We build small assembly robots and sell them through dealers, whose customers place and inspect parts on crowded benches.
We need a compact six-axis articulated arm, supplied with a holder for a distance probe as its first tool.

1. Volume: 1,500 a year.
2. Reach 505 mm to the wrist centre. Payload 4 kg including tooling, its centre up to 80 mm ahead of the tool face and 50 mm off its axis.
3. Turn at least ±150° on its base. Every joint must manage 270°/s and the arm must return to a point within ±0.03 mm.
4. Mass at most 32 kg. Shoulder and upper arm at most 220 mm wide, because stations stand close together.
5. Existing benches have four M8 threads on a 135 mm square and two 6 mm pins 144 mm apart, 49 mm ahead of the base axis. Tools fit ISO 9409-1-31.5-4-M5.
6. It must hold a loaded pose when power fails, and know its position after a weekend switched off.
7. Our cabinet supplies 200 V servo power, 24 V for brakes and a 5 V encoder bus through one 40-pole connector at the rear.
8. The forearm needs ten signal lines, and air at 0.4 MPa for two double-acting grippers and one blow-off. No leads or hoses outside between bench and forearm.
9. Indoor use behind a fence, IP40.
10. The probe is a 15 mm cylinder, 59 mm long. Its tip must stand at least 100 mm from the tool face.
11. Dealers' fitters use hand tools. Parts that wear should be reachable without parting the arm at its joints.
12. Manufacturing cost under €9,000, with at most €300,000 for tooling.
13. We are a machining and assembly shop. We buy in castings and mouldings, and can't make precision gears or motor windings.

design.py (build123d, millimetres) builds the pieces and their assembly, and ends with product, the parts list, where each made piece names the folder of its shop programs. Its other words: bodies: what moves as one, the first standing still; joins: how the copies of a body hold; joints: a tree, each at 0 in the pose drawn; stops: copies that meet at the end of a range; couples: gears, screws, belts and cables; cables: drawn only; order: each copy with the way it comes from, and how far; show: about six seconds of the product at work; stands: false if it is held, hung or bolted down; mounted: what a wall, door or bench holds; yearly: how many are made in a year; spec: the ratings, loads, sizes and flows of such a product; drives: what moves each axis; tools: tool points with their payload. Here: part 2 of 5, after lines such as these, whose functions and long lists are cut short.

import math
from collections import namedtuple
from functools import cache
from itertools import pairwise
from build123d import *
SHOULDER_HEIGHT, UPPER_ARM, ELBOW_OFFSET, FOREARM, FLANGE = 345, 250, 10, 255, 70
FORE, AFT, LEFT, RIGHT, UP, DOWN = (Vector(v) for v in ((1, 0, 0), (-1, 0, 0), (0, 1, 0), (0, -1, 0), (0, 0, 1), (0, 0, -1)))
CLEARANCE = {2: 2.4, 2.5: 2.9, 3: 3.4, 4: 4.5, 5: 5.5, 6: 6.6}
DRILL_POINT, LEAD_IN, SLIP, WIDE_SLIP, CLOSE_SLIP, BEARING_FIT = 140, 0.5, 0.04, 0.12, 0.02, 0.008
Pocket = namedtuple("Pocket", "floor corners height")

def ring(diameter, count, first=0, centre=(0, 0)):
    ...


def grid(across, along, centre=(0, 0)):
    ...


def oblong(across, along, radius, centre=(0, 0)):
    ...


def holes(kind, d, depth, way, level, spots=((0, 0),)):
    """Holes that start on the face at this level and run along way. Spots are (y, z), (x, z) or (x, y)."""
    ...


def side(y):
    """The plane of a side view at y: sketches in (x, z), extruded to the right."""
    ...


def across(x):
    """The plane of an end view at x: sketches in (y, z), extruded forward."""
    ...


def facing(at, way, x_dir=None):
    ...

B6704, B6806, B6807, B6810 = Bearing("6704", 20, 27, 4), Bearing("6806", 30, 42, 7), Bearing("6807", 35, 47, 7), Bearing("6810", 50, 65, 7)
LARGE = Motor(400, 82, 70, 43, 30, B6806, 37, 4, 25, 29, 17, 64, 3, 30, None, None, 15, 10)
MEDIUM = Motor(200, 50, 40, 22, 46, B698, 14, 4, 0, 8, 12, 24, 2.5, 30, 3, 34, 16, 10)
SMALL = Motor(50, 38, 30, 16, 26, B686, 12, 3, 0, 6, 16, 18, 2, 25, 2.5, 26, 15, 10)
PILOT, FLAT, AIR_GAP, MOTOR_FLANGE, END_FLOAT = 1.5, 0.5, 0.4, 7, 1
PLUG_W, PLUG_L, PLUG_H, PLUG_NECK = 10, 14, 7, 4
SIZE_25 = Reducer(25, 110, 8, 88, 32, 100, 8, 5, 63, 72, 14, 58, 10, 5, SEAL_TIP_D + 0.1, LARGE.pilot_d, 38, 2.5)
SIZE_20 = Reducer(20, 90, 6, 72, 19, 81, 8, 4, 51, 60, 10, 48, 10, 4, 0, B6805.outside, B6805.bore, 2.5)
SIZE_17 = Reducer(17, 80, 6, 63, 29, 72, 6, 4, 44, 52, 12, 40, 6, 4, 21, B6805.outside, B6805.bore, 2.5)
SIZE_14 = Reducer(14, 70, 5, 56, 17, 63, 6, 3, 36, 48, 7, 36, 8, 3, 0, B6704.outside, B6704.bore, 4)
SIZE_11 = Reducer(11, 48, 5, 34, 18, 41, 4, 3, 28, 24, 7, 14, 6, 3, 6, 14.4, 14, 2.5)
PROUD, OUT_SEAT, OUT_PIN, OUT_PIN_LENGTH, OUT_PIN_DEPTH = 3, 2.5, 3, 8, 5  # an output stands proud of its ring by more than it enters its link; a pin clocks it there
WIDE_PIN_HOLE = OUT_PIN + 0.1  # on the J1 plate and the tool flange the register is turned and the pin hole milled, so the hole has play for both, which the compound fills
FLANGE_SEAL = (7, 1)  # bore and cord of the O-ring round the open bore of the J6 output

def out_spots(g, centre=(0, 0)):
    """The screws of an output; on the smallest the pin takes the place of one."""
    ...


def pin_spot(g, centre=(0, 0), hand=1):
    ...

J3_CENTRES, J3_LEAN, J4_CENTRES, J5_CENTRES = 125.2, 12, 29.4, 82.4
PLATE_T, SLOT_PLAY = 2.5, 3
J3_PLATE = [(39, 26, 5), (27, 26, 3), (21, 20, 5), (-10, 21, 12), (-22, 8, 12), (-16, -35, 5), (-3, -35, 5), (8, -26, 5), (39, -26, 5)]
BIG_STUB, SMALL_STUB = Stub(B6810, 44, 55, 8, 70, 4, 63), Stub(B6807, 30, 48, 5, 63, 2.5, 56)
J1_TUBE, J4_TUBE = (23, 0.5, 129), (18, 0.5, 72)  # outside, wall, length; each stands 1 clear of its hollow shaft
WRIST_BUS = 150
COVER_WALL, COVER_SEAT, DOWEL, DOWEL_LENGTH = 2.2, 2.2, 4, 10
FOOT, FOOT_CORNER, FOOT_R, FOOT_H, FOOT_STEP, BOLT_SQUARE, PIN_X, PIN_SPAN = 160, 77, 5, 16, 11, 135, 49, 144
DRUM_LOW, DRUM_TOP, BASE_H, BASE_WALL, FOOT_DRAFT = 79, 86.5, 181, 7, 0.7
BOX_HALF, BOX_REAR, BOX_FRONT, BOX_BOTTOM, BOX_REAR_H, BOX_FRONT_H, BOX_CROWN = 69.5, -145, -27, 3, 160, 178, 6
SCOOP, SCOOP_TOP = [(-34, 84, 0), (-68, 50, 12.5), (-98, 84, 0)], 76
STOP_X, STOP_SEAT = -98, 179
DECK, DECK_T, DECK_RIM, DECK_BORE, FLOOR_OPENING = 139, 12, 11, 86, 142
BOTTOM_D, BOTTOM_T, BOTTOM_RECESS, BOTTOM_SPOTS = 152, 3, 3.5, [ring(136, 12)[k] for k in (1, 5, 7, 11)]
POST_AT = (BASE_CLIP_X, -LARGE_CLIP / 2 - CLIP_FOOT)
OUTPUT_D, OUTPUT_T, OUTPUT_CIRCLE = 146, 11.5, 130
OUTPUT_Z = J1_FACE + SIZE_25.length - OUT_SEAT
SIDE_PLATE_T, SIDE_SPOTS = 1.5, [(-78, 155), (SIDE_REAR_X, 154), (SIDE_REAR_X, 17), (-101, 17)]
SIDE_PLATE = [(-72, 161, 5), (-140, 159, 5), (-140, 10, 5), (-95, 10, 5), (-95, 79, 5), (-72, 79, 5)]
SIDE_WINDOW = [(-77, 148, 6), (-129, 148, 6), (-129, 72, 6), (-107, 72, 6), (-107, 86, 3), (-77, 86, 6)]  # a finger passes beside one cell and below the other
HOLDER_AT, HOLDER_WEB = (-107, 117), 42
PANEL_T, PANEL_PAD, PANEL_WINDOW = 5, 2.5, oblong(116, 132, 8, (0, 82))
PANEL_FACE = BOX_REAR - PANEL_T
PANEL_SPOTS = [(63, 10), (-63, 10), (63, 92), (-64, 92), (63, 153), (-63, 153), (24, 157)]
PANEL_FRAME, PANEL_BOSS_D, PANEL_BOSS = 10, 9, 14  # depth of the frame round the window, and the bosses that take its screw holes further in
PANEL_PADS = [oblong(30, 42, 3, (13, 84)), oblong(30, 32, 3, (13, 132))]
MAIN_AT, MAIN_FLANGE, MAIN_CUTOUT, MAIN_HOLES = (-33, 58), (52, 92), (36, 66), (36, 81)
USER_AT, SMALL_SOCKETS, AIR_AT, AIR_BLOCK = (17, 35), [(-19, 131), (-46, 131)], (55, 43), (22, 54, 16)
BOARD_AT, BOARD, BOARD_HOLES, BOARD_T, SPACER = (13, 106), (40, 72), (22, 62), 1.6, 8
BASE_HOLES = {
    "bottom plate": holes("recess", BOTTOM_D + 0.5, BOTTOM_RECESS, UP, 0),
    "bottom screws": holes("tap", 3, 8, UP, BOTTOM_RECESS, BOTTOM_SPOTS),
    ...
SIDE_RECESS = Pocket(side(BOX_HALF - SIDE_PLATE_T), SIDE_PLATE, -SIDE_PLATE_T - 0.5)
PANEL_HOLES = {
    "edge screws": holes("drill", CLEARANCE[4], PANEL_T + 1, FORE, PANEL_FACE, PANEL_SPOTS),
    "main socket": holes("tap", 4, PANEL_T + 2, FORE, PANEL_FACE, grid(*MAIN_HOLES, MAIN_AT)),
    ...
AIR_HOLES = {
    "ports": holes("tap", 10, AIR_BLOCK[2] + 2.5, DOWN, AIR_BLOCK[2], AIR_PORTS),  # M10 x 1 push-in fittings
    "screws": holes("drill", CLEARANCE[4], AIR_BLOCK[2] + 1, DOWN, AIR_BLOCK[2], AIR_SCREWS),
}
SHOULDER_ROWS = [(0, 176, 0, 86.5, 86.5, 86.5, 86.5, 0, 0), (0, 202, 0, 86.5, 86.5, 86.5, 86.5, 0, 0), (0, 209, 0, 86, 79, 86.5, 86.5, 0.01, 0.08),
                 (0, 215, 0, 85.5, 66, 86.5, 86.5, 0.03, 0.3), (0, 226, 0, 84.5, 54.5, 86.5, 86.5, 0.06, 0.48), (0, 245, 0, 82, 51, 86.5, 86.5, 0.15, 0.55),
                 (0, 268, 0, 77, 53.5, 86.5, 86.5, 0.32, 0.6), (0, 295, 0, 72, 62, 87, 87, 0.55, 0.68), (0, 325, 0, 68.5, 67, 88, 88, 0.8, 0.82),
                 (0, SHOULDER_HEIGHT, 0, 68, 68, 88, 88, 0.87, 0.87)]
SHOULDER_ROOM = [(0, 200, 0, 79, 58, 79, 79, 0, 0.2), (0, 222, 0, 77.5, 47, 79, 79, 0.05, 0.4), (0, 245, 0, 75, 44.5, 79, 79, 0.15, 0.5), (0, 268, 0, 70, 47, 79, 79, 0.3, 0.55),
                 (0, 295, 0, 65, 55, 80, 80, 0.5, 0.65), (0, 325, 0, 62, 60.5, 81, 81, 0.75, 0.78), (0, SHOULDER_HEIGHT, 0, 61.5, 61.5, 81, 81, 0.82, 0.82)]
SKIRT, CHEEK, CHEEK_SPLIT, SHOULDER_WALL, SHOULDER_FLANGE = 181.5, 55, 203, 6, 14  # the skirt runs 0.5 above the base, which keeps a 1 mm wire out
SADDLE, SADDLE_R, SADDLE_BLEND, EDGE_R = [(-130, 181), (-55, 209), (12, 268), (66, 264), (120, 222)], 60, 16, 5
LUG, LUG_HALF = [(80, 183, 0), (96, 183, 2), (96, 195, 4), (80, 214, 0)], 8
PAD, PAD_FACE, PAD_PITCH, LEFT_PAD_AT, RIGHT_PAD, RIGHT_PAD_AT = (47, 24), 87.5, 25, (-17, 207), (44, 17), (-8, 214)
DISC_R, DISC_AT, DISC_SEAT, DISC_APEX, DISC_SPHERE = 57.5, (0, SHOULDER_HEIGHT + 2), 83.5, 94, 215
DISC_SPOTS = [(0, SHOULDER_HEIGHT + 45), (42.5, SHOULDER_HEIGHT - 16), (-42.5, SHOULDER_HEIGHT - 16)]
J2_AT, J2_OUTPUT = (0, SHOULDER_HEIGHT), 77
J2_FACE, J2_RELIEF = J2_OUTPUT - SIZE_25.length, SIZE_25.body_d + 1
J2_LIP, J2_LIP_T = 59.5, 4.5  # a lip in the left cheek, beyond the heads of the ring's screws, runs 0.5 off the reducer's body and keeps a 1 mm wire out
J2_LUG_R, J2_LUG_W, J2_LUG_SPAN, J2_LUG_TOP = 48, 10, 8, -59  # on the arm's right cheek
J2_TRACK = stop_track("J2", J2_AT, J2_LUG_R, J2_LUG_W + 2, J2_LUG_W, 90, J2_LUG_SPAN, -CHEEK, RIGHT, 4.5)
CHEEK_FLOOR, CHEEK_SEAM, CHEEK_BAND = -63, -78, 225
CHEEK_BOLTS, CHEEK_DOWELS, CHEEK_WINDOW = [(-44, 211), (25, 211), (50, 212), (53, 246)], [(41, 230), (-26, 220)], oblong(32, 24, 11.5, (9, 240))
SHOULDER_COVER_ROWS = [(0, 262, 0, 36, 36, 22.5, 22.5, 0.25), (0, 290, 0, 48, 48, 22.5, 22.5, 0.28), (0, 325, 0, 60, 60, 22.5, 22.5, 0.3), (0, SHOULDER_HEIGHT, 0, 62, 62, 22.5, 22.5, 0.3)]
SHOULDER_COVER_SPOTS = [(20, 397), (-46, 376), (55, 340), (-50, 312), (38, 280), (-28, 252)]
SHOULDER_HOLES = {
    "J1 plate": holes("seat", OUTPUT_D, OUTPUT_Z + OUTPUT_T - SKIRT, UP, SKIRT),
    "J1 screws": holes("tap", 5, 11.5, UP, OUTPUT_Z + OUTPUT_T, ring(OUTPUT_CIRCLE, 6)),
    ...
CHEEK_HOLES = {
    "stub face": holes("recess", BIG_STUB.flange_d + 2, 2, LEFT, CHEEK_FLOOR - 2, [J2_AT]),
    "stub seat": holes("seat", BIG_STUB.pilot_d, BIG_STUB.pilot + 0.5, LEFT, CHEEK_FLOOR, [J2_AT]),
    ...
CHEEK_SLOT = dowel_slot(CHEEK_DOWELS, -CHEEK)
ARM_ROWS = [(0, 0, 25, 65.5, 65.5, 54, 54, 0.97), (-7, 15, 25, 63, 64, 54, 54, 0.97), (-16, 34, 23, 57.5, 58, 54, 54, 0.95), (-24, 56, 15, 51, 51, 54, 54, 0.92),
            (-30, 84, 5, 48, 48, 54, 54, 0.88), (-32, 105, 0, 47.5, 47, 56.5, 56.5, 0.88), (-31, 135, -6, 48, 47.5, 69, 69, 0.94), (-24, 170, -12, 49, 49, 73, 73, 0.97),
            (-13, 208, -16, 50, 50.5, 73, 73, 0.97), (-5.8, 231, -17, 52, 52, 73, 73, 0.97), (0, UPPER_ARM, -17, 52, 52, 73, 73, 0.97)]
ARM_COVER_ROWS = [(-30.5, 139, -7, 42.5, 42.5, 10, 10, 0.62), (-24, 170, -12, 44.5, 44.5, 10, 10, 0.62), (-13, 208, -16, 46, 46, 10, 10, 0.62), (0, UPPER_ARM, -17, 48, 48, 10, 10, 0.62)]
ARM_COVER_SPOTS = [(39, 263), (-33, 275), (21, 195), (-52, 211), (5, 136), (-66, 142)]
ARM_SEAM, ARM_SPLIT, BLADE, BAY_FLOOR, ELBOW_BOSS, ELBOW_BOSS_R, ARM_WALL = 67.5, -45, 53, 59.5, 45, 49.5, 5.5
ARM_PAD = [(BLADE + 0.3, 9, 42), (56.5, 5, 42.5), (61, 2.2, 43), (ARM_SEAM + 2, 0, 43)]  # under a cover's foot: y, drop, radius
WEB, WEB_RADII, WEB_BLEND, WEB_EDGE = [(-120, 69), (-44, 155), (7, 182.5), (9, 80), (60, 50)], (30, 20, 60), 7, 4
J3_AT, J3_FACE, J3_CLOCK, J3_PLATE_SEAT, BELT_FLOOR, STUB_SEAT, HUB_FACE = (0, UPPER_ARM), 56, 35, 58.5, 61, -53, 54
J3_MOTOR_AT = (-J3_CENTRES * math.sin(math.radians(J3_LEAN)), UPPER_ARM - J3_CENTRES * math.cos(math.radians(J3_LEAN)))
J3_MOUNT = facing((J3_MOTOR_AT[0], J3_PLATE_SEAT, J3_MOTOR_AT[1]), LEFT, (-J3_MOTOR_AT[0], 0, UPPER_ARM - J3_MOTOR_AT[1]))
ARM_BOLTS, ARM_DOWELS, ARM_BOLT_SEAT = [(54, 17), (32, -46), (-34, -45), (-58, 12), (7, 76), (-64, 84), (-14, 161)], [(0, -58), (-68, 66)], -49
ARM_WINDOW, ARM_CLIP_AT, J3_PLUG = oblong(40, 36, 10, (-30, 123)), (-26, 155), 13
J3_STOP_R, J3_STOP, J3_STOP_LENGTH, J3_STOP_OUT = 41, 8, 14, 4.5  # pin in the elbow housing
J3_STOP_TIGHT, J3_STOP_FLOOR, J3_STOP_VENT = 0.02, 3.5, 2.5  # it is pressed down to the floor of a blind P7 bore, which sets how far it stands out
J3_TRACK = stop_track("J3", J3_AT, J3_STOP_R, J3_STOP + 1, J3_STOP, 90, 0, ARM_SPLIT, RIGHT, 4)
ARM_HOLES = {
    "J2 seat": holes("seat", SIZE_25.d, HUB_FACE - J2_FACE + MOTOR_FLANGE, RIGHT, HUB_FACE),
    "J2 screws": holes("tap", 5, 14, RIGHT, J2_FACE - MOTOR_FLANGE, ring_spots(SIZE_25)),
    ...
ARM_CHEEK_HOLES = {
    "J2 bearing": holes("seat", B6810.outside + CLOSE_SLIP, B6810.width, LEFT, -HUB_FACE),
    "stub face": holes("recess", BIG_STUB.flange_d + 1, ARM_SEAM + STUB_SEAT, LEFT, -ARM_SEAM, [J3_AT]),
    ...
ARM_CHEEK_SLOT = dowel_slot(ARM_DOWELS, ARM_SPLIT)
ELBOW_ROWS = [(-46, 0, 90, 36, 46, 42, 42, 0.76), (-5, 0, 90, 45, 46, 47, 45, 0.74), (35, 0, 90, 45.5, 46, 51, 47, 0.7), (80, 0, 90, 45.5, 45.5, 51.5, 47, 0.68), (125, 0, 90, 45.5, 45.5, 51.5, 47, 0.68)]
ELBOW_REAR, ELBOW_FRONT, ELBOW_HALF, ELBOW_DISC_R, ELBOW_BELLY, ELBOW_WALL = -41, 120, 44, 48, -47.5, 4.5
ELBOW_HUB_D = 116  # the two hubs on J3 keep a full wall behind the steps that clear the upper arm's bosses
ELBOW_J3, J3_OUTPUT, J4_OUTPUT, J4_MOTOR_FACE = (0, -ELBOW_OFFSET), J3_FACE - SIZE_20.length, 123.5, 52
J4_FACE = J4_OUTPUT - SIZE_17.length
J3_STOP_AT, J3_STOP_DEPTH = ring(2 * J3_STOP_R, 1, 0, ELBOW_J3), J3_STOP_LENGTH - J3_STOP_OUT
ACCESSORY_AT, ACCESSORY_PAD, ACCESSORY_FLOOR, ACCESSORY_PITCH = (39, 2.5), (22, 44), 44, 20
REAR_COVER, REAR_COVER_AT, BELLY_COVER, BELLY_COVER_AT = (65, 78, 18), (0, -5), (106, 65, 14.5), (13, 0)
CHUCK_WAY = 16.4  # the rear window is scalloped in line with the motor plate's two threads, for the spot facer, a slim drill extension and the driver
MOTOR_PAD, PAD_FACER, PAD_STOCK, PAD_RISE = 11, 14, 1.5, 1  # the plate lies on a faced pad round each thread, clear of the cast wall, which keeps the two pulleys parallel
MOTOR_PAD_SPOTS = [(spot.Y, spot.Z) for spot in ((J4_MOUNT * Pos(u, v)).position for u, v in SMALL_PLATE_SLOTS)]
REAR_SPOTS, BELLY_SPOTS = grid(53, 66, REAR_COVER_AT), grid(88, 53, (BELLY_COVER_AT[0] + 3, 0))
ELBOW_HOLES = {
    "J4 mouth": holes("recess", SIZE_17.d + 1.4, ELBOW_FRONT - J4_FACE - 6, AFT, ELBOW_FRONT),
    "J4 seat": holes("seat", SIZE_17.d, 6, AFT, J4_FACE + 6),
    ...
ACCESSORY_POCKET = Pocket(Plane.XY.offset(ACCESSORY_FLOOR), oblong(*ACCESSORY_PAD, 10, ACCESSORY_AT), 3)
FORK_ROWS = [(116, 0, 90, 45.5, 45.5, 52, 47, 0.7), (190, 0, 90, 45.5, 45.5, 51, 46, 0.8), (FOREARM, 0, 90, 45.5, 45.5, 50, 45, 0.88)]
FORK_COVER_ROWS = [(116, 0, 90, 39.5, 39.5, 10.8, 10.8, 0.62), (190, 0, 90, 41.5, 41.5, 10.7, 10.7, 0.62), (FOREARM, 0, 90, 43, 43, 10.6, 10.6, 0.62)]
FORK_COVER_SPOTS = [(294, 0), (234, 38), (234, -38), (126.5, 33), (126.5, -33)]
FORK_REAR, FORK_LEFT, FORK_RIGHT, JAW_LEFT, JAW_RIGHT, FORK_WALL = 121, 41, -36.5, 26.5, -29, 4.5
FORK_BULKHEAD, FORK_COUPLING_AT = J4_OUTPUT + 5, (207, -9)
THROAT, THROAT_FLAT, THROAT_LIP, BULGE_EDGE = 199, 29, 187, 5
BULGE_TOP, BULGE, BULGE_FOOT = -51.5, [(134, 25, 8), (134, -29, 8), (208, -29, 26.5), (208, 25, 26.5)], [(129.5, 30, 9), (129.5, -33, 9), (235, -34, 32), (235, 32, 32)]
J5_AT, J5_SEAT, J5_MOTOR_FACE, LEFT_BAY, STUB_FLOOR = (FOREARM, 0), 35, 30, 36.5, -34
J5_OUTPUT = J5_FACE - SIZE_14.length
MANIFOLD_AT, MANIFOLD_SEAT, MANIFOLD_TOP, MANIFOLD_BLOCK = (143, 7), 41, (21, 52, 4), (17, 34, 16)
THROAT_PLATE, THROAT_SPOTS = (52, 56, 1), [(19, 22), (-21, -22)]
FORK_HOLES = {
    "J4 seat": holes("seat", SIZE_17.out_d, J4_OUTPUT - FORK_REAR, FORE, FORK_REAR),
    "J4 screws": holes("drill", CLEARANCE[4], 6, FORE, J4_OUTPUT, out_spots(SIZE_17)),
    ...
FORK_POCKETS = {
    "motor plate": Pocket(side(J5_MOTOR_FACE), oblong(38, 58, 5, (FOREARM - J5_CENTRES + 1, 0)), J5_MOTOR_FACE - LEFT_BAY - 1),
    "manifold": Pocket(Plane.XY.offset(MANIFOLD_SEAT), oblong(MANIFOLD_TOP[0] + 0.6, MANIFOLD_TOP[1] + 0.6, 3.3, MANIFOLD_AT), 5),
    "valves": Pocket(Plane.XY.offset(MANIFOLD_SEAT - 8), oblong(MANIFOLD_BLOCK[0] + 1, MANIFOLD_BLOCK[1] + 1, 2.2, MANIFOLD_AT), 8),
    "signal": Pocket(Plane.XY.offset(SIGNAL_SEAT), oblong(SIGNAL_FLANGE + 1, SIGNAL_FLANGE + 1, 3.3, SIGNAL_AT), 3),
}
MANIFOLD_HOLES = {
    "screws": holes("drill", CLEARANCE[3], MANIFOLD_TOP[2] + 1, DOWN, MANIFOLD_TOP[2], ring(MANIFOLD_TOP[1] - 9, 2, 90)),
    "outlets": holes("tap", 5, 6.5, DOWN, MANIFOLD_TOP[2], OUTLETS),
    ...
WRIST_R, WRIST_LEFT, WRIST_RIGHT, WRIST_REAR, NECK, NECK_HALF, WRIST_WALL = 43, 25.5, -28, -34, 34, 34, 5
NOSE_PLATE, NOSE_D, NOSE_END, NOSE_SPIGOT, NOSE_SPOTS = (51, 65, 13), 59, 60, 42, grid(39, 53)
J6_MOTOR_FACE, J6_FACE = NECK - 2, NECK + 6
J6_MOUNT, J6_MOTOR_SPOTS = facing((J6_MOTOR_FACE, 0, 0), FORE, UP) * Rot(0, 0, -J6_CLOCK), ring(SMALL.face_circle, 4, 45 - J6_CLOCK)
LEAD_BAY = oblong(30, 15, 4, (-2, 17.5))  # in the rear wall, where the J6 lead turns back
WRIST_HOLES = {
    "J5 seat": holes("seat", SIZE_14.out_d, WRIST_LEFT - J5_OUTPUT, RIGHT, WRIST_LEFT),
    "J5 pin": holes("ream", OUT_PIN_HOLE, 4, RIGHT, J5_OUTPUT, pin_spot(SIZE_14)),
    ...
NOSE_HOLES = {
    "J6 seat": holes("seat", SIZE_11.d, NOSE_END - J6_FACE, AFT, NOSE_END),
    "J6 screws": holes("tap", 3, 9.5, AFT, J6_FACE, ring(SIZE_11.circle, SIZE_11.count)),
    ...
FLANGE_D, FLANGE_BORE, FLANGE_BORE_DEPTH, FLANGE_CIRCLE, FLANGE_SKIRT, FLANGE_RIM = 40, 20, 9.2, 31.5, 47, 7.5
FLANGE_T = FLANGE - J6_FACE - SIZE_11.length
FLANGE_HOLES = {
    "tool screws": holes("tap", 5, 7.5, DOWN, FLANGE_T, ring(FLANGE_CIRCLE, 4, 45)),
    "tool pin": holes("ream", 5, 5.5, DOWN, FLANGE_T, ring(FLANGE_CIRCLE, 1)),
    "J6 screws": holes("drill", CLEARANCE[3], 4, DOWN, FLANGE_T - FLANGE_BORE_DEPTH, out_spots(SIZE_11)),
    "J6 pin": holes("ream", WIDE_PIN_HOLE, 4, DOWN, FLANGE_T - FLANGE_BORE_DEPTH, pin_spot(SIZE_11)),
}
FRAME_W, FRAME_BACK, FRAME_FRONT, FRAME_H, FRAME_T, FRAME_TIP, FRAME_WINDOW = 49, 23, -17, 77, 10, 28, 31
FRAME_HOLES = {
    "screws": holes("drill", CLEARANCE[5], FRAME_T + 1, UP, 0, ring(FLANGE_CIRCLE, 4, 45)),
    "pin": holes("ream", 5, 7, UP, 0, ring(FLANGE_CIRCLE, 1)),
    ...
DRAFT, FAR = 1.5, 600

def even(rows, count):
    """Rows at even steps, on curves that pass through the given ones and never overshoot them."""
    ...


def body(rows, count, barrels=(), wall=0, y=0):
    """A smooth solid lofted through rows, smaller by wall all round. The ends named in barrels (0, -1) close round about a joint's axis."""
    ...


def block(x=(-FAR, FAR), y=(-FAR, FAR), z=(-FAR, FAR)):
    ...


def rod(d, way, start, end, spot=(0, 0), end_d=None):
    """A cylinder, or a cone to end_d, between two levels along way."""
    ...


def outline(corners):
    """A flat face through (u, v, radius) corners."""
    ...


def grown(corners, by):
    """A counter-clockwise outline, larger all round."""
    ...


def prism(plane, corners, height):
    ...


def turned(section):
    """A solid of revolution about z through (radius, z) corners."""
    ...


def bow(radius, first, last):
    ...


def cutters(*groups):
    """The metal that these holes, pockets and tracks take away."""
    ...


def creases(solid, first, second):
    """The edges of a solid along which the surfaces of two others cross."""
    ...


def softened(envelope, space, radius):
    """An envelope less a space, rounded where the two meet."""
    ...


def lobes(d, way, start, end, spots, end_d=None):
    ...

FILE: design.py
# ================================================================ base
def box_section(height, inset=0):
    """The connector box from behind: upright sides under a crowned roof."""
    half, low, high = BOX_HALF - inset, BOX_BOTTOM + inset, height - inset
    with BuildSketch() as section:
        with BuildLine():
            Polyline((-half, high), (-half, low), (half, low), (half, high))
            ThreePointArc((half, high), (0, high + BOX_CROWN), (-half, high))
        make_face()
        fillet(section.vertices(), 3)
    return section.face()


def box_solid(rear, inset=0):
    rise = (BOX_FRONT_H - BOX_REAR_H) / (BOX_FRONT - BOX_REAR)
    return Solid.make_loft([across(x) * box_section(BOX_REAR_H + rise * (x - BOX_REAR), inset).outer_wire() for x in (rear, BOX_FRONT)], ruled=True)


def both_sides(corners):
    return [corners, [(u, -v, r) for u, v, r in corners]]


def drum_and_box(stock):
    taper = (DRUM_TOP - DRUM_LOW) / (BASE_H - FOOT_STEP)
    drum, box = rod(2 * (DRUM_LOW - taper * (FOOT_STEP + 20)), UP, -20, BASE_H + 20, end_d=2 * (DRUM_TOP + taper * 20)), box_solid(BOX_REAR - stock)
    with BuildPart() as part:
        add([drum, box])
        fillet(creases(part.part, drum, box), 3)
        add(block(z=(-FAR, BOX_BOTTOM - 1)), mode=Mode.SUBTRACT)
    return part.part


def under_ridge(level):
    """All below a face that has this height at the floor bolts, and falls away from the parting for draft"""
    height = lambda y: level + (BOLT_SQUARE / 2 - y) * math.tan(math.radians(FOOT_DRAFT))
    return prism(across(-FAR / 2), [(-100, -20), (100, -20), (100, height(100)), (0, height(0)), (-100, height(100))], FAR)


@cache
def base_skin(stock=0):
    half, corner = FOOT / 2, FOOT_CORNER
    foot = [(half, 0, 0), (corner, corner, FOOT_R), (0, half, 400), (-corner, corner, FOOT_R), (-half - 4, 60, 0), (-half - 4, -60, 0),
            (-corner, -corner, FOOT_R), (0, -half, 400), (corner, -corner, FOOT_R)]
    with BuildPart() as skin:
        add(rod(2 * DRUM_LOW + 26, UP, FOOT_H - 1, FOOT_H + 8, end_d=2 * DRUM_LOW - 2))  # the drum flares into the foot
        add(prism(Plane.XY, foot, 2 * FOOT_H), mode=Mode.INTERSECT)
        add(prism(Plane.XY.offset(-stock), foot, 2 * FOOT_H) & under_ridge(FOOT_H))
        add(drum_and_box(stock))
        add([rod(26, UP, BOX_REAR_H, STOP_SEAT + stock, (STOP_X, 0), 19), rod(14, FORE, STOP_X, 4 - DRUM_TOP, (0, STOP_SEAT - 8))])  # boss of the J1 stop bolt
        add(block(z=(BASE_H + stock, FAR)), mode=Mode.SUBTRACT)
        roof = prism(across(-FAR / 2), [(-100, 0), (100, 0), (100, SCOOP_TOP + 5), (0, SCOOP_TOP - 12), (-100, SCOOP_TOP + 5)], FAR)
        add([(prism(Plane.XY, scoop, 2 * SCOOP_TOP) & roof) - under_ridge(FOOT_STEP) for scoop in both_sides(SCOOP)], mode=Mode.SUBTRACT)
        steps = both_sides([(53, 90, 0), (55, 63, 4), (63, 55, 4), (90, 53, 0), (90, 90, 0)])
        add([prism(Plane.XY, step, FOOT_STEP + FOOT_H) - under_ridge(FOOT_STEP) for step in steps], mode=Mode.SUBTRACT)
    return skin.part


@cache
def base_room():
    """The hollow of drum and box, open at the bottom, top, rear and side"""
    low, high, seat = DRUM_LOW - BASE_WALL, DRUM_TOP - BASE_WALL, SIZE_25.d / 2
    with BuildPart() as room:
        add(turned([(0, -20), (FLOOR_OPENING / 2, -20), (FLOOR_OPENING / 2, FOOT_H), (low, FOOT_H + 4), (high, BASE_H), (high, BASE_H + 20), (0, BASE_H + 20)]))
        add((box_solid(BOX_REAR + PANEL_FRAME, BASE_WALL + 1) & block(x=(-FAR, -low + 7))) - rod(2 * DRUM_LOW, UP, 0, BASE_H, end_d=2 * DRUM_TOP))
        add(prism(across(-DRUM_TOP - 5), oblong(90, DECK - DECK_T - 18, 8, (0, (DECK - DECK_T + 10) / 2)), 50))
        deck = [(DECK_BORE / 2, DECK - DECK_T), (seat + 4, DECK - DECK_T), (seat + 8, DECK - 8), (high, DECK - 8), (high, DECK), (seat + 5, DECK),
                (seat + 4.5, DECK + DECK_RIM), (seat - 1.5, DECK + DECK_RIM), (seat - 1.5, DECK + 1.5), (DECK_BORE / 2, DECK + 1.5)]
        add(turned(deck), mode=Mode.SUBTRACT)
        add(prism(Plane.XY.offset(DECK - DECK_T - 1), oblong(20, PLUG_W + 3, 3, (-LARGE.d / 2 + 1.5, 0)), DECK_T + 4))  # way for the motor's plug
        walls = both_sides([(-38, 80, 0), (-68, 40, 17), (-104, 80, 0)])
        add([prism(Plane.XY, wall, SCOOP_TOP + BASE_WALL) for wall in walls], mode=Mode.SUBTRACT)
        add(lobes(13, UP, BOTTOM_RECESS - 1.5, FOOT_H + 1, BOTTOM_SPOTS), mode=Mode.SUBTRACT)
        add(rod(20, UP, STOP_SEAT - 22, BASE_H, (STOP_X, 0)), mode=Mode.SUBTRACT)
        add(block((HOLDER_AT[0] - 17, HOLDER_AT[0] + 17), (HOLDER_WEB - 6, HOLDER_WEB), (HOLDER_AT[1] - 30, BASE_H)), mode=Mode.SUBTRACT)
        add(lobes(PANEL_BOSS_D, FORE, BOX_REAR, BOX_REAR + PANEL_BOSS, PANEL_SPOTS), mode=Mode.SUBTRACT)
        add(prism(across(BOX_REAR - 20), PANEL_WINDOW, 31))
        add(prism(side(BOX_HALF + 20), SIDE_WINDOW, 31))
    return room.part


def make_base():
    with BuildPart() as base:
        add(base_skin())
        add(base_room(), mode=Mode.SUBTRACT)
        add(cutters(SIDE_RECESS), mode=Mode.SUBTRACT)
        add(cutters(*BASE_HOLES.values()), mode=Mode.SUBTRACT)
    return base.part


BOTTOM_SINKS = holes("cone", 6.8, 0, UP, 0, [*BOTTOM_SPOTS, POST_AT])


def make_bottom_plate():
    """Closes the drum from below, and carries the harness's first clip"""
    with BuildPart() as plate:
        with BuildSketch():
            Circle(BOTTOM_D / 2)
            with Locations(*BOTTOM_SPOTS, POST_AT):
                Circle(CLEARANCE[3] / 2, mode=Mode.SUBTRACT)
        extrude(amount=BOTTOM_T)
        add(cutters(BOTTOM_SINKS), mode=Mode.SUBTRACT)
    return plate.part


def make_battery_plate():
    with BuildPart() as plate:
        with BuildSketch():
            add(outline(SIDE_PLATE))
            offset(amount=-0.4)
            with Locations(SIDE_SPOTS):
                Circle(CLEARANCE[3] / 2, mode=Mode.SUBTRACT)
        extrude(amount=SIDE_PLATE_T)
    return plate.part


MAIN_WINDOW = Pocket(across(BOX_REAR + 0.5), oblong(*MAIN_CUTOUT, 4.5, MAIN_AT), -PANEL_T - 1)


def make_connector_panel():
    with BuildPart() as panel:
        extrude(across(PANEL_FACE) * box_section(BOX_REAR_H, 0.5), amount=PANEL_T, dir=FORE)
        add([prism(across(PANEL_FACE), pad, -PANEL_PAD) for pad in PANEL_PADS])  # blank fields for optional sockets
        add(cutters(MAIN_WINDOW, *PANEL_HOLES.values()), mode=Mode.SUBTRACT)
    return panel.part


def make_air_block():
    with BuildPart() as air:
        with BuildSketch():
            RectangleRounded(*AIR_BLOCK[:2], 6)
        extrude(amount=AIR_BLOCK[2])
        add(cutters(*AIR_HOLES.values()), mode=Mode.SUBTRACT)
    return air.part


def make_junction_board():
    """Joins the encoder bus to the main socket and feeds it from the cells when the controller is off"""
    with BuildPart() as board:
        with BuildSketch():
            Rectangle(*BOARD)
            with Locations(grid(*BOARD_HOLES)):
                Circle(2.7 / 2, mode=Mode.SUBTRACT)
        extrude(amount=BOARD_T)
    return board.part


OUTPUT_SECTION = [(J1_TUBE[0] / 2 + 0.025, OUT_SEAT, 0.3), (SIZE_25.out_d / 2, OUT_SEAT), (SIZE_25.out_d / 2, 0, 0.3), (OUTPUT_D / 2 - WIDE_SLIP / 2, 0, LEAD_IN),
                  (OUTPUT_D / 2 - WIDE_SLIP / 2, OUTPUT_T, LEAD_IN), (J1_TUBE[0] / 2 + 0.025, OUTPUT_T, 0.3)]
OUTPUT_HOLES = {"reducer": holes("drill", CLEARANCE[5], OUTPUT_T, DOWN, OUTPUT_T, out_spots(SIZE_25)),
                "pin": holes("ream", WIDE_PIN_HOLE, OUTPUT_T - 1, DOWN, OUTPUT_T, pin_spot(SIZE_25)),
                "shoulder": holes("drill", CLEARANCE[5], OUTPUT_T + 1, DOWN, OUTPUT_T, ring(OUTPUT_CIRCLE, 6))}


def make_j1_output_plate():
    """Joins the J1 reducer to the shoulder, and carries the cable tube"""
    with BuildPart() as plate:
        add(turned(OUTPUT_SECTION))
        add(cutters(*OUTPUT_HOLES.values()), mode=Mode.SUBTRACT)
    return plate.part


def make_cable_tube(size):
    """Keeps the harness off a spinning hollow shaft"""
    d, wall, length = size
    with BuildPart() as tube:
        with BuildSketch():
            Circle(d / 2)
            Circle(d / 2 - wall, mode=Mode.SUBTRACT)
        extrude(amount=length)
    return tube.part


# ================================================================ shoulder
def gap(floor, radii, left, right, blend, around):
    """The space between two cheeks: a floor line seen from the side, blended into both, and closed through the points around."""
    corners = [floor[0], *((*point, r) for point, r in zip(floor[1:-1], radii)), floor[-1], *around]
    with BuildPart() as space:
        add(prism(side(left), corners, left + right))
        fillet([edge for face in space.faces().filter_by(Axis.Y) for edge in face.edges()
                if not any(math.dist((v.X, v.Z), point) < 0.01 for v in edge.vertices() for point in around)], blend)
    return space.part


def saddle(wall=0):
    floor = [(x, z - 1.2 * wall) for x, z in SADDLE]
    return gap(floor, [SADDLE_R] * 3, CHEEK + 0.5 + wall, CHEEK + 4 + wall, SADDLE_BLEND + wall, [(SADDLE[-1][0], 450), (SADDLE[0][0], 450)])


def lifting_pad(size, at, way, stock):
    with BuildPart() as pad:
        with BuildSketch(Plane((at[0], way.Y * (PAD_FACE + stock), at[1]), x_dir=FORE, z_dir=-way)):
            SlotOverall(size[0] - stock / 4, size[1] - stock / 4)
        extrude(amount=20, taper=-5)
    return pad.part


@cache
def shoulder_envelope():
    return body(SHOULDER_ROWS, 34, barrels=(-1,))


@cache
def shoulder_skin(stock=0):
    """Skirt, saddle and left cheek."""
    with BuildPart() as skin:
        add(softened(shoulder_envelope(), saddle(), EDGE_R))
        add(block(z=(-FAR, SKIRT - stock)), mode=Mode.SUBTRACT)
        add(block(y=(-FAR, -CHEEK - stock), z=(CHEEK_SPLIT + stock, FAR)), mode=Mode.SUBTRACT)
        add(lifting_pad(PAD, LEFT_PAD_AT, LEFT, stock))
        with BuildSketch(side(0)):  # lug that meets the J1 stop bolt
            add(outline(LUG))
        extrude(amount=LUG_HALF, both=True, taper=3)
        add(rod(2 * DISC_R - 3, LEFT, DISC_SEAT + 1.5, 99, DISC_AT, 2 * DISC_R - 1), mode=Mode.SUBTRACT)
    return skin.part


@cache
def shoulder_room():
    """Hollow under the saddle and up the left cheek"""
    with BuildPart() as room:
        add(body(SHOULDER_ROOM, 10, barrels=(-1,)))
        add(block(y=(-CHEEK + SHOULDER_FLANGE, J2_OUTPUT - 1.2)), mode=Mode.INTERSECT)
        add(saddle(SHOULDER_WALL), mode=Mode.SUBTRACT)
        add(block((LEFT_PAD_AT[0] - 21, LEFT_PAD_AT[0] + 21), (PAD_FACE - 21, FAR), (0, LEFT_PAD_AT[1] + 9)), mode=Mode.SUBTRACT)
        add(rod(OUTPUT_CIRCLE - 18, UP, SKIRT - 20, SHOULDER_ROOM[0][1] - 4))
        add(rod(OUTPUT_CIRCLE - 30, UP, SKIRT, SHOULDER_ROOM[0][1] + 1) & block(y=(-CHEEK + SHOULDER_FLANGE + 1, FAR)))
        add(rod(OUTPUT_D - 3, UP, SKIRT - 20, OUTPUT_Z + OUTPUT_T - 1.5))
        add(prism(side(-CHEEK + SHOULDER_FLANGE + 4), CHEEK_WINDOW, 45))
        add(rod(J2_RELIEF - 2, LEFT, J2_OUTPUT - OUT_SEAT - 1.5, J2_OUTPUT, J2_AT), mode=Mode.SUBTRACT)  # boss that is faced clear of the turning ring
        add(rod(SIZE_25.d + 14, LEFT, CHEEK, J2_LIP + J2_LIP_T, J2_AT), mode=Mode.SUBTRACT)  # lip round the reducer's body
        add([rod(SIZE_25.d + 2, LEFT, CHEEK - 1, J2_LIP, J2_AT), rod(J2_RELIEF - 3, LEFT, CHEEK - 1, J2_LIP + J2_LIP_T + 1, J2_AT)])
    return room.part

def make_shoulder():
    with BuildPart() as shoulder:
        add(shoulder_skin())
        add(shoulder_room(), mode=Mode.SUBTRACT)
        add(cutters(*SHOULDER_HOLES.values()), mode=Mode.SUBTRACT)
    return shoulder.part


@cache
def shoulder_cheek_skin(stock=0):
    with BuildPart() as skin:
        add(shoulder_envelope())
        add(block(y=(-FAR, -CHEEK + stock), z=(CHEEK_SPLIT + 0.5, FAR)), mode=Mode.INTERSECT)
        add(block(y=(-FAR, CHEEK_SEAM - stock), z=(CHEEK_BAND, FAR)), mode=Mode.SUBTRACT)
        add(lifting_pad(RIGHT_PAD, RIGHT_PAD_AT, RIGHT, stock) & block(y=(-FAR, CHEEK_SEAM + 3)))
    return skin.part


def bay(rows, inset, floor, way, spots):
    """The hollow behind a cover: its outline, smaller by inset, sunk to the floor, with a boss under each screw."""
    tall = [(*row[:3], row[3] - inset, row[4] - inset, 400, 400, 0) for row in rows]
    hollow = body(tall, 6, barrels=(0, -1), y=floor + 90 * way.Y) & block(y=(floor, floor + 45 * way.Y))
    middles = [min((row[:2] for row in even(rows, 20)), key=lambda middle: math.dist(middle, spot)) for spot in spots]
    seats = [Plane((x, floor - way.Y, z), x_dir=(x - u, 0, z - v), z_dir=way) for (x, z), (u, v) in zip(spots, middles)]
    return hollow.cut(*(prism(seat, oblong(20, 10.4, 5, (4.8, 0)), 47) for seat in seats))


@cache
def shoulder_cheek_room():
    """The harness runs up this bay, from the window to the J2 pivot"""
    with BuildPart() as room:
        add(bay(SHOULDER_COVER_ROWS, 4.5, CHEEK_FLOOR - 1, RIGHT, SHOULDER_COVER_SPOTS))
        add(prism(side(-CHEEK + 20), CHEEK_WINDOW, 34))
        add(rod(BIG_STUB.pilot_d - 3, LEFT, CHEEK_FLOOR - 3, -CHEEK + 20, J2_AT))
    return room.part


def make_shoulder_cheek():
    with BuildPart() as cheek:
        add(shoulder_cheek_skin())
        add(shoulder_cheek_room(), mode=Mode.SUBTRACT)
        add(cutters(J2_TRACK, CHEEK_SLOT, *CHEEK_HOLES.values()), mode=Mode.SUBTRACT)
    return cheek.part


# ================================================================ upper arm
def elbow_gap(wall=0):
    """The space in which the forearm folds: between the blades, above the web."""
    floor = [(x - wall * lean, z - 1.2 * wall) for (x, z), lean in zip(WEB, (-0.3, -0.2, 0.8, 1, 1))]
    return gap(floor, (WEB_RADII[0] - wall, WEB_RADII[1] - wall, WEB_RADII[2] + wall), BLADE + wall, BLADE + wall, WEB_BLEND + wall, [(140, floor[-1][1]), (140, 340), (WEB[0][0], 340)])


@cache
def arm_form():
    """The whole upper arm, with the pads that its two covers sit on."""
    x, z = ARM_COVER_ROWS[0][:2]
    with BuildPart() as arm:
        add(softened(body(ARM_ROWS, 20, barrels=(0, -1)), elbow_gap(), WEB_EDGE))
        for sign in (1, -1):
            for y, drop, radius in ARM_PAD:
                with BuildSketch(side(sign * y)), Locations((x, z - drop)):
                    Circle(radius)
            loft()
    return arm.part


def arm_side(low, high, sign, stock):
    """A slice of the arm, with the boss that carries the elbow."""
    with BuildPart() as skin:
        add(arm_form())
        add(block(y=(low - stock, high + stock)), mode=Mode.INTERSECT)
        add(rod(2 * ELBOW_BOSS_R, LEFT, sign * (ELBOW_BOSS - stock), sign * (BLADE + 3), J3_AT, 2 * ELBOW_BOSS_R - 0.8))
    return skin.part


@cache
def arm_skin(stock=0):
    return arm_side(ARM_SPLIT, ARM_SEAM, 1, stock)


@cache
def arm_room():
    """Holds the J2 drive and the J3 motor; the belt bay lies on its left"""
    bore, (x, z) = SIZE_25.d - 3, J3_MOTOR_AT
    with BuildPart() as room:
        add(body([(*row[:5], 90, 90, 0.9) for row in ARM_ROWS[:-3]], 12, barrels=(0,), wall=ARM_WALL + 0.5))
        add(block(y=(ARM_SPLIT - 20, HUB_FACE - ARM_WALL - 1)), mode=Mode.INTERSECT)
        add(elbow_gap(ARM_WALL), mode=Mode.SUBTRACT)
        add(rod(SIZE_25.d + 16, LEFT, J2_FACE - MOTOR_FLANGE - DECK_T, HUB_FACE), mode=Mode.SUBTRACT)
        add(lobes(12, LEFT, ARM_SPLIT - 21, ARM_SPLIT + 17, ARM_BOLTS + ARM_DOWELS), mode=Mode.SUBTRACT)
        add(prism(side(ARM_SPLIT + 17), oblong(14, 9, 0, (ARM_BOLTS[5][0] - 7, ARM_BOLTS[5][1])), 38), mode=Mode.SUBTRACT)  # web to the boss that stands off the rounded back
        add(rod(DECK_BORE, LEFT, 0, HUB_FACE))
        add(prism(side(J2_FACE), oblong(PLUG_W + 3, 20, 3, (0, LARGE.d / 2 - 1.5)), 30))  # way for the motor's plug
        add(rod(bore, LEFT, J2_FACE - MOTOR_FLANGE + 1.5, HUB_FACE + 20))
        add(bay(ARM_COVER_ROWS, 3.5, BELT_FLOOR, LEFT, ARM_COVER_SPOTS))
        add(rod(MEDIUM.d + 4, LEFT, 40, BELT_FLOOR + 2, J3_MOTOR_AT))
        add(prism(Plane(J3_MOUNT * Rot(0, 0, J3_PLUG)).offset(4.5), oblong(20, PLUG_W + 3, 3, (MEDIUM.d / 2 - 0.5, 0)), -23))  # the J3 motor comes out with its plug on
        add([rod(SIZE_20.d - 3, LEFT, ELBOW_BOSS - 4, J3_FACE - 1.5, J3_AT), rod(SIZE_20.mouth + 8, LEFT, ELBOW_BOSS, BELT_FLOOR + 2, J3_AT)])
    return room.part


J3_PLATE_POCKET = Pocket(Plane(J3_MOUNT), grown(J3_PLATE, 1.2), ARM_SEAM - J3_PLATE_SEAT + 2)


def make_upper_arm():
    with BuildPart() as arm:
        add(arm_skin())
        add(arm_room(), mode=Mode.SUBTRACT)
        add(cutters(J3_PLATE_POCKET), mode=Mode.SUBTRACT)
        add(cutters(*ARM_HOLES.values()), mode=Mode.SUBTRACT)
    return arm.part


@cache
def arm_cheek_skin(stock=0):
    with BuildPart() as skin:
        add(arm_side(-ARM_SEAM, ARM_SPLIT, -1, stock))
        with BuildSketch(side(2 - HUB_FACE)):  # lug that meets the ends of the J2 track
            SlotArc(bow(J2_LUG_R, 90 - J2_LUG_SPAN, 90 + J2_LUG_SPAN), J2_LUG_W + 0.2)
        extrude(amount=2 - HUB_FACE - J2_LUG_TOP, taper=2)
    return skin.part


@cache
def arm_cheek_room():
    """The harness comes out through the window and runs up this bay to the J3 pivot"""
    with BuildPart() as room:
        add(bay(ARM_COVER_ROWS, 3.5, -BAY_FLOOR, RIGHT, ARM_COVER_SPOTS))
        add(prism(side(ARM_SPLIT + 4), ARM_WINDOW, 22))
        add([rod(BIG_STUB.pilot_d - 3, LEFT, -BAY_FLOOR - 2, ARM_SPLIT + 4, J3_AT), rod(BIG_STUB.flange_d - 2, LEFT, -BAY_FLOOR - 2, STUB_SEAT - 1.5, J3_AT)])
        add(rod(B6810.outside - 4, LEFT, -HUB_FACE - 20, ARM_SPLIT + 20))
    return room.part


def make_arm_cheek():
    with BuildPart() as cheek:
        add(arm_cheek_skin())
        add(arm_cheek_room(), mode=Mode.SUBTRACT)
        add(cutters(J3_TRACK, ARM_CHEEK_SLOT, *ARM_CHEEK_HOLES.values()), mode=Mode.SUBTRACT)
    return cheek.part


# ================================================================ elbow housing
@cache
def elbow_skin(stock=0):
    with BuildPart() as skin:
        add(body(ELBOW_ROWS, 9))
        add(block(x=(ELBOW_REAR, ELBOW_FRONT + stock)), mode=Mode.INTERSECT)
        add(prism(Plane.XY.offset(ELBOW_BELLY), oblong(BELLY_COVER[0] + 1, BELLY_COVER[1] + 4, 7, BELLY_COVER_AT), 8))
        for sign in (1, -1):  # round faces against the upper arm's bosses
            add(rod(2 * ELBOW_BOSS_R + 3, LEFT, sign * ELBOW_HALF, sign * (BLADE + 1), ELBOW_J3, 2 * ELBOW_BOSS_R + 14), mode=Mode.SUBTRACT)
            add(rod(2 * ELBOW_DISC_R + 1, LEFT, sign * (BELLY_COVER[1] / 2 + 1), sign * (ELBOW_HALF + stock), ELBOW_J3, 2 * ELBOW_DISC_R - stock / 10))
    return skin.part


@cache
def elbow_room():
    """Holds the J4 drive; open at the front, the rear, underneath and on the right"""
    plate, seat_top = J4_MOTOR_FACE + PLATE_T, -J4_CENTRES + 15
    seat = plate + PAD_RISE
    with BuildPart() as room:
        add(body(ELBOW_ROWS, 9, wall=ELBOW_WALL))
        add(block(x=(ELBOW_REAR + 6, ELBOW_FRONT - ELBOW_WALL)), mode=Mode.INTERSECT)
        for hub in ((J3_OUTPUT - 5, BLADE), (-ELBOW_HALF + 10, -BLADE)):  # each hub runs into the seat of the motor plate
            add([rod(ELBOW_HUB_D, LEFT, *hub, ELBOW_J3), block((0, seat), hub, (-FAR, seat_top))], mode=Mode.SUBTRACT)
        add(block(x=(J4_FACE - 10, J4_FACE + 6)), mode=Mode.SUBTRACT)
        add([block((seat, plate + 9), (sign * 17, sign * FAR), (-FAR, seat_top)) for sign in (1, -1)], mode=Mode.SUBTRACT)
        add(prism(Plane.XY.offset(ACCESSORY_FLOOR - 15), oblong(13, 33, 6, ACCESSORY_AT), 20), mode=Mode.SUBTRACT)
        add(lobes(J3_STOP + 7, LEFT, -ELBOW_HALF, J3_STOP_DEPTH + J3_STOP_FLOOR - ELBOW_HALF, J3_STOP_AT), mode=Mode.SUBTRACT)  # boss behind the stop pin
        add(rod(SIZE_17.body_d - 3, FORE, J4_FACE - 11, J4_FACE + 7))
        add(rod(25, FORE, plate + 1, plate + 14, (0, -J4_CENTRES)))  # room for the motor's pulley as the belt is tensioned
        add(rod(SIZE_17.d - 3, FORE, J4_FACE + 1.5, ELBOW_FRONT + 20))
        add(prism(across(ELBOW_REAR - 20), oblong(REAR_COVER[0] - 8, REAR_COVER[1] - 10, 12, REAR_COVER_AT), 27))
        add(lobes(CHUCK_WAY, FORE, ELBOW_REAR - 20, ELBOW_REAR + 7, MOTOR_PAD_SPOTS))
        add(prism(Plane.XY.offset(ELBOW_BELLY - 20), [(plate + 4, 15, 2), (seat, 15, 0), (seat, 28.5, 0.8), (-33, 28.5, 0), (-33, -28.5, 0), (seat, -28.5, 0.8), (seat, -15, 0), (plate + 4, -15, 2)], 29))
        add(lobes(MOTOR_PAD, FORE, plate - PAD_STOCK, seat + 1, MOTOR_PAD_SPOTS), mode=Mode.SUBTRACT)
        add(lobes(10, FORE, ELBOW_REAR - 21, ELBOW_REAR + 11, REAR_SPOTS[:2]), mode=Mode.SUBTRACT)
        add([prism(across(ELBOW_REAR - 21), oblong(24, 40, 4, (sign * 33.5, -53)), 39) for sign in (1, -1)], mode=Mode.SUBTRACT)  # corners that take the lower screws
        add(rod(B6810.outside - 4, LEFT, -BLADE - 15, -ELBOW_HALF + 12, ELBOW_J3))
    return room.part


def make_elbow_housing():
    with BuildPart() as housing:
        add(elbow_skin())
        add(elbow_room(), mode=Mode.SUBTRACT)
        add(cutters(ACCESSORY_POCKET), mode=Mode.SUBTRACT)
        add(cutters(*ELBOW_HOLES.values()), mode=Mode.SUBTRACT)
    return housing.part


# ================================================================ forearm
@cache
def fork_skin(stock=0):
    return body(FORK_ROWS, 5, barrels=(-1,)) & block((FORK_REAR - stock, FAR), (FORK_RIGHT - stock, FORK_LEFT + stock))


def throat(wall=0):
    """The slot for the wrist, cut back at top and bottom so that it swings 120 degrees each way."""
    lip = THROAT_LIP - wall - 6
    corners = [(THROAT - wall, THROAT_FLAT, 4), (lip, 54, 0), (FOREARM + 70, 54, 0), (FOREARM + 70, -54, 0), (lip, -54, 0), (THROAT - wall, -THROAT_FLAT, 4)]
    return prism(side(JAW_LEFT + wall), corners, JAW_LEFT - JAW_RIGHT + 2 * wall)


@cache
def fork_room():
    """Holds the J5 motor and the valves; the belt bay lies on its left"""
    wall, motor = FORK_BULKHEAD, (FOREARM - J5_CENTRES, 0)
    belt_bay = [(wall + 3, 34, 6), (FOREARM + 36, 37, 35), (FOREARM + 36, -37, 35), (wall + 3, -34, 6)]
    with BuildPart() as room:
        add(prism(side(J5_MOTOR_FACE - 5), [(wall, 35, 8), (THROAT, 37, 0), (THROAT, -38, 0), (wall, -37, 8)], 90))
        add(prism(Plane.XY.offset(-41), [(wall + 3, 23, 4), (THROAT, 23, 0), (THROAT, -26, 0), (wall + 3, -26, 4)], 10))
        add(throat(FORK_WALL) + block(x=(THROAT - FORK_WALL, FAR)), mode=Mode.SUBTRACT)
        add(prism(side(FORK_LEFT + 20), belt_bay, FORK_LEFT + 20 - LEFT_BAY))
        add(prism(side(LEFT_BAY + 1), oblong(SMALL.d + 2 + SLOT_PLAY, SMALL.d + 2, SMALL.d / 2, motor), LEFT_BAY - 19))  # the motor slides here to tension its belt
        add(prism(side(LEFT_BAY + 1), oblong(16, PLUG_W + 3, 3, (motor[0] - SMALL.d / 2 - 2, 0)), 16))  # way for the motor's plug
        add(lobes(10, LEFT, -FAR, -20, FORK_COVER_SPOTS[3:]) + lobes(10, LEFT, 20, FAR, FORK_COVER_SPOTS), mode=Mode.SUBTRACT)
        add(rod(SIZE_17.out_circle + 9, FORE, THROAT - FORK_WALL - 6, THROAT + 1) & block(y=(JAW_RIGHT + 3, J5_MOTOR_FACE - 5.5)))  # for the driver at J4
    return room.part


@cache
def fork_gap():
    return throat().fuse(rod(SIZE_14.body_d - 3, LEFT, 0, LEFT_BAY, J5_AT), rod(SMALL_STUB.pilot_d - 3, LEFT, FORK_RIGHT - 20, 0, J5_AT))


def make_forearm():
    with BuildPart() as fork:
        add(fork_skin())
        add(fork_gap(), mode=Mode.SUBTRACT)
        add(fork_room(), mode=Mode.SUBTRACT)
        add(cutters(*FORK_POCKETS.values()), mode=Mode.SUBTRACT)
        add(cutters(*FORK_HOLES.values()), mode=Mode.SUBTRACT)
    return fork.part


def make_throat_plate():
    """Closes the hole through which the J4 screws are driven"""
    with BuildPart() as plate:
        with BuildSketch():
            with Locations(((JAW_LEFT + JAW_RIGHT) / 2, 0)):
                RectangleRounded(*THROAT_PLATE[:2], 3)
            with Locations(THROAT_SPOTS):
                Circle(CLEARANCE[3] / 2, mode=Mode.SUBTRACT)
        extrude(amount=THROAT_PLATE[2])
    return plate.part


def make_valve_manifold():
    """Five air outlets: four from the two valves underneath, which share the first supply, and one straight from the second."""
    with BuildPart() as manifold:
        with BuildSketch():
            RectangleRounded(*MANIFOLD_TOP[:2], 3.3)
        extrude(amount=MANIFOLD_TOP[2])
        with BuildSketch():
            RectangleRounded(*MANIFOLD_BLOCK[:2], 2)
        extrude(amount=-MANIFOLD_BLOCK[2])
        for group in MANIFOLD_HOLES.values():
            add(cutters(group), mode=Mode.SUBTRACT)
    return manifold.part


# ================================================================ wrist
@cache
def wrist_skin(stock=0):
    with BuildPart() as skin:
        with BuildSketch(side(0)) as profile:
            with BuildLine():
                tail, blend = ring(2 * WRIST_R, 1, 153)[0], ring(2 * WRIST_R, 1, 66)[0]
                for sign in (1, -1):
                    ThreePointArc((tail[0], sign * tail[1]), (0, sign * WRIST_R), (blend[0], sign * blend[1]))
                    Line((blend[0], sign * blend[1]), (NECK + 2, sign * (NECK_HALF - 1)))
                Line(tail, (tail[0], -tail[1]))
                Line((NECK + 2, NECK_HALF - 1), (NECK + 2, 1 - NECK_HALF))
            make_face()
        extrude(amount=-WRIST_RIGHT + stock, taper=1)
        extrude(profile.sketch, amount=WRIST_LEFT + stock, dir=LEFT, taper=1)
        add(block(x=(WRIST_REAR - stock, NECK + stock)), mode=Mode.INTERSECT)
    return skin.part


@cache
def wrist_room():
    """Holds the J6 motor"""
    left, right = J5_OUTPUT - 3, WRIST_RIGHT + B6807.width + 1.1
    with BuildPart() as room:
        add(rod(2 * (WRIST_R - WRIST_WALL), LEFT, right, left))
        add(block(x=(WRIST_REAR + 9, NECK - 10)), mode=Mode.INTERSECT)
        add(rod(SMALL.d + 1.2, FORE, WRIST_REAR - 20, NECK + 20))
        add(prism(Plane(J6_MOUNT).offset(-J6_MOTOR_FACE), oblong(20, PLUG_W + 10, 3, (SMALL.d / 2 - 1.5, 0)), NECK + 20))  # way for the motor's plug and its tied lead
        add(rod(SMALL.d + 2.4, FORE, NECK - 10, NECK - 2.8))  # and for the tie's band
        add(J6_MOUNT * rod(12, UP, NECK - 11 - J6_MOTOR_FACE, 20, ring(SMALL.d - 3, 1, WRIST_BUS)[0]))  # and for the tied encoder bus
        add(prism(across(WRIST_REAR + 3), LEAD_BAY, 10))
        add(rod(8, FORE, WRIST_REAR - 20, -15, (-18, -9.5)))  # way for the encoder's lead
        add(rod(B6807.outside - 3, LEFT, WRIST_RIGHT - 20, 0))
    return room.part


def make_wrist_body():
    with BuildPart() as wrist:
        add(wrist_skin())
        add(wrist_room(), mode=Mode.SUBTRACT)
        add(cutters(*WRIST_HOLES.values()), mode=Mode.SUBTRACT)
    return wrist.part


def make_j6_housing():
    """Carries the J6 motor behind and the J6 reducer in front."""
    with BuildPart() as nose:
        with BuildSketch(across(NECK)):
            RectangleRounded(*NOSE_PLATE[:2], 6)
        extrude(amount=NOSE_PLATE[2])
        with BuildSketch(across(NECK + NOSE_PLATE[2])):
            Circle(NOSE_D / 2)
            Rectangle(NOSE_PLATE[0], FAR, mode=Mode.INTERSECT)  # flats pass between the jaws
        extrude(amount=NOSE_END - NECK - NOSE_PLATE[2])
        with BuildSketch(across(J6_MOTOR_FACE)):
            Circle((NOSE_SPIGOT - SLIP) / 2)
        extrude(amount=NECK - J6_MOTOR_FACE)
        add(cutters(*NOSE_HOLES.values()), mode=Mode.SUBTRACT)
    return nose.part


SEAL_RECESS_D, SEAL_RECESS = FLANGE_SEAL[0] + 2 * FLANGE_SEAL[1], 0.75 * FLANGE_SEAL[1]  # squeezes the O-ring by a quarter
FLANGE_SECTION = [(0, SEAL_RECESS), (SEAL_RECESS_D / 2, SEAL_RECESS), (SEAL_RECESS_D / 2, 0), (SIZE_11.out_d / 2, 0),
                  (SIZE_11.out_d / 2, -OUT_SEAT, 0.3), (FLANGE_SKIRT / 2, -OUT_SEAT, 0.3), (FLANGE_SKIRT / 2, FLANGE_T - FLANGE_RIM, 0.3),
                  (FLANGE_D / 2 - 0.01, FLANGE_T - FLANGE_RIM), (FLANGE_D / 2 - 0.01, FLANGE_T, LEAD_IN), (FLANGE_BORE / 2, FLANGE_T, LEAD_IN),
                  (FLANGE_BORE / 2, FLANGE_T - FLANGE_BORE_DEPTH), (0, FLANGE_T - FLANGE_BORE_DEPTH)]


def make_tool_flange():
    with BuildPart() as flange:
        add(turned(FLANGE_SECTION))
        add(cutters(*FLANGE_HOLES.values()), mode=Mode.SUBTRACT)
    return flange.part


FRAME_TOP = [(-FRAME_TIP / 2, FRAME_FRONT), (FRAME_TIP / 2, FRAME_FRONT), (FRAME_W / 2, FRAME_BACK - FRAME_T), (FRAME_W / 2, FRAME_BACK),
             (-FRAME_W / 2, FRAME_BACK), (-FRAME_W / 2, FRAME_BACK - FRAME_T)]
FRAME_POCKETS = {  # inside corners are left round by the cutter
    "mouth": Pocket(side(FRAME_BACK - FRAME_T), oblong(2 * FRAME_W, FRAME_H - 2 * FRAME_T, 0, (0, FRAME_H / 2)), FRAME_BACK - FRAME_FRONT),
    "window": Pocket(side(FRAME_BACK + 0.5), oblong(FRAME_WINDOW, FRAME_H - 2 * FRAME_T, 2.2, (0, FRAME_H / 2)), FRAME_T + 1),
}


def make_tool_frame():
    with BuildPart() as frame:
        with Locations((0, FRAME_FRONT)):
            Box(FRAME_W, FRAME_BACK - FRAME_FRONT, FRAME_H - FRAME_T, align=(Align.CENTER, Align.MIN, Align.MIN))
        add(prism(Plane.XY.offset(FRAME_H - FRAME_T), FRAME_TOP, FRAME_T))
        add(cutters(*FRAME_POCKETS.values()), mode=Mode.SUBTRACT)
        add(cutters(*FRAME_HOLES.values()), mode=Mode.SUBTRACT)
    return frame.part


# ================================================================ covers
# A moulding: the solid that the cavity forms, the room that the core forms, and the seam with its z pointing outward
Moulding = namedtuple("Moulding", "outside inside seam")


def moulding(outer, inner, seam, screws, notched=()):
    """Gives a shell its screw wells, and a boss round each. A notched well is open to the nearest edge."""
    wells, bosses, height = [], [], 30
    for k, spot in enumerate(screws):
        at = facing(spot, seam.z_dir) * Rot(0, 0, 20)
        wells.append(at * turned([(0, -1), (CLEARANCE[3] / 2, -1), (CLEARANCE[3] / 2, COVER_SEAT), (3.2, COVER_SEAT), (3.2 + height / 40, height), (0, height)]).solid())
        bosses.append(at * rod(9.4, UP, -3, height, end_d=9.4 + height / 16))
        if notched:
            mouth = Plane(spot + seam.z_dir * COVER_SEAT, x_dir=notched[k], z_dir=seam.z_dir)
            wells.append(Solid.extrude_taper(mouth * outline(oblong(9, 5.6, 0, (5.2, 0))), seam.z_dir * 12, -2))
    with BuildPart() as outside:
        add(outer)
        split(bisect_by=seam)
        add(wells, mode=Mode.SUBTRACT)
    return Moulding(outside.part, inner.cut(*bosses), seam)


def moulded(shape):
    with BuildPart() as cover:
        add(shape.outside)
        add(shape.inside, mode=Mode.SUBTRACT)
    return cover.part


def pillow(rows, seam, way, barrels, wall=0):
    return body(rows, 6, barrels, wall, y=seam - 1.5 * way.Y)


def side_moulding(outer, inner, seam, way, spots, notched=()):
    return moulding(outer, inner, Plane((0, seam, 0), x_dir=FORE, z_dir=way), [Vector(x, seam, z) for x, z in spots], notched)

@cache
def round_cover_moulding():
    def dome(wall):
        ball = Solid.make_sphere(DISC_SPHERE - wall, Plane((0, DISC_APEX - DISC_SPHERE, DISC_AT[1]), x_dir=RIGHT, z_dir=UP))
        return ball & rod(2 * (DISC_R - wall) + 0.2, LEFT, DISC_SEAT - 2, DISC_APEX + 1, DISC_AT, 2 * (DISC_R - wall) - 1.2)
    return side_moulding(dome(0), dome(COVER_WALL), DISC_SEAT, LEFT, DISC_SPOTS)


def make_round_cover():
    return moulded(round_cover_moulding())


@cache
def shoulder_cover_moulding():
    outer, inner = (pillow(SHOULDER_COVER_ROWS, CHEEK_SEAM, RIGHT, (0, -1), wall) for wall in (0, COVER_WALL))
    return side_moulding(outer, inner, CHEEK_SEAM, RIGHT, SHOULDER_COVER_SPOTS)


def make_shoulder_cover():
    return moulded(shoulder_cover_moulding())


@cache
def arm_cover_moulding():
    return side_moulding(*(pillow(ARM_COVER_ROWS, ARM_SEAM, LEFT, (0, -1), wall) for wall in (0, 2)), ARM_SEAM, LEFT, ARM_COVER_SPOTS)


@cache
def make_belt_cover():
    return moulded(arm_cover_moulding())


def make_harness_cover():
    with BuildPart() as cover:
        add(make_belt_cover())
        mirror(about=Plane.XZ, mode=Mode.REPLACE)
    return cover.part


def bulge(wall):
    with BuildPart() as part:
        for y, corners in ((FORK_RIGHT - 5 + wall, BULGE_FOOT), (BULGE_TOP + wall, BULGE)):
            with BuildSketch(side(y)):
                add(outline(corners))
                if wall:
                    offset(amount=-wall * 0.8)
        loft(ruled=True)
        fillet(part.faces().sort_by(Axis.Y)[0].edges(), BULGE_EDGE - wall)
    return part.part


@cache
def fork_cover_moulding(sign):
    way, seam = LEFT * sign, FORK_LEFT if sign > 0 else FORK_RIGHT

    def shell(wall):
        rear, top = FORK_REAR + 0.4 + wall, seam + sign * (9.5 - wall)
        with BuildPart() as part:
            add(pillow(FORK_COVER_ROWS, seam, way, (-1,), wall))
            add(prism(Plane.XY.offset(-60), [(rear - 0.2, seam - 4 * sign, 0), (rear + 0.5, top, 6 - wall), (FAR, top + sign, 0), (FAR, seam - 4 * sign, 0)], 120), mode=Mode.INTERSECT)
            if sign < 0:  # the bulge over the J5 motor's encoder
                add(bulge(wall))
        return part.part
    return side_moulding(shell(0), shell(2), seam, way, FORK_COVER_SPOTS, [FORE, UP, DOWN, AFT, AFT])


def make_left_forearm_cover():
    return moulded(fork_cover_moulding(1))


def make_right_forearm_cover():
    return moulded(fork_cover_moulding(-1))


def cup(plane, size, wall, edge):
    """A drafted box with rounded corners and edges, standing on a plane."""
    with BuildPart() as part:
        with BuildSketch(plane.offset(-1)):
            RectangleRounded(size[0] - 2 * wall, size[1] - 2 * wall, edge + 2 - wall)
        extrude(amount=size[2] + 1 - wall, taper=3)
        fillet(part.faces().sort_by(Axis(plane.origin, plane.z_dir))[-1].edges(), edge - wall)
    return part.part


@cache
def rear_cover_moulding():
    seam = Plane((ELBOW_REAR, *REAR_COVER_AT), x_dir=LEFT, z_dir=AFT)
    return moulding(*(cup(seam, REAR_COVER, wall, 6) for wall in (0, COVER_WALL)), seam, ELBOW_HOLES["rear screws"].mouths)


def make_elbow_rear_cover():
    return moulded(rear_cover_moulding())
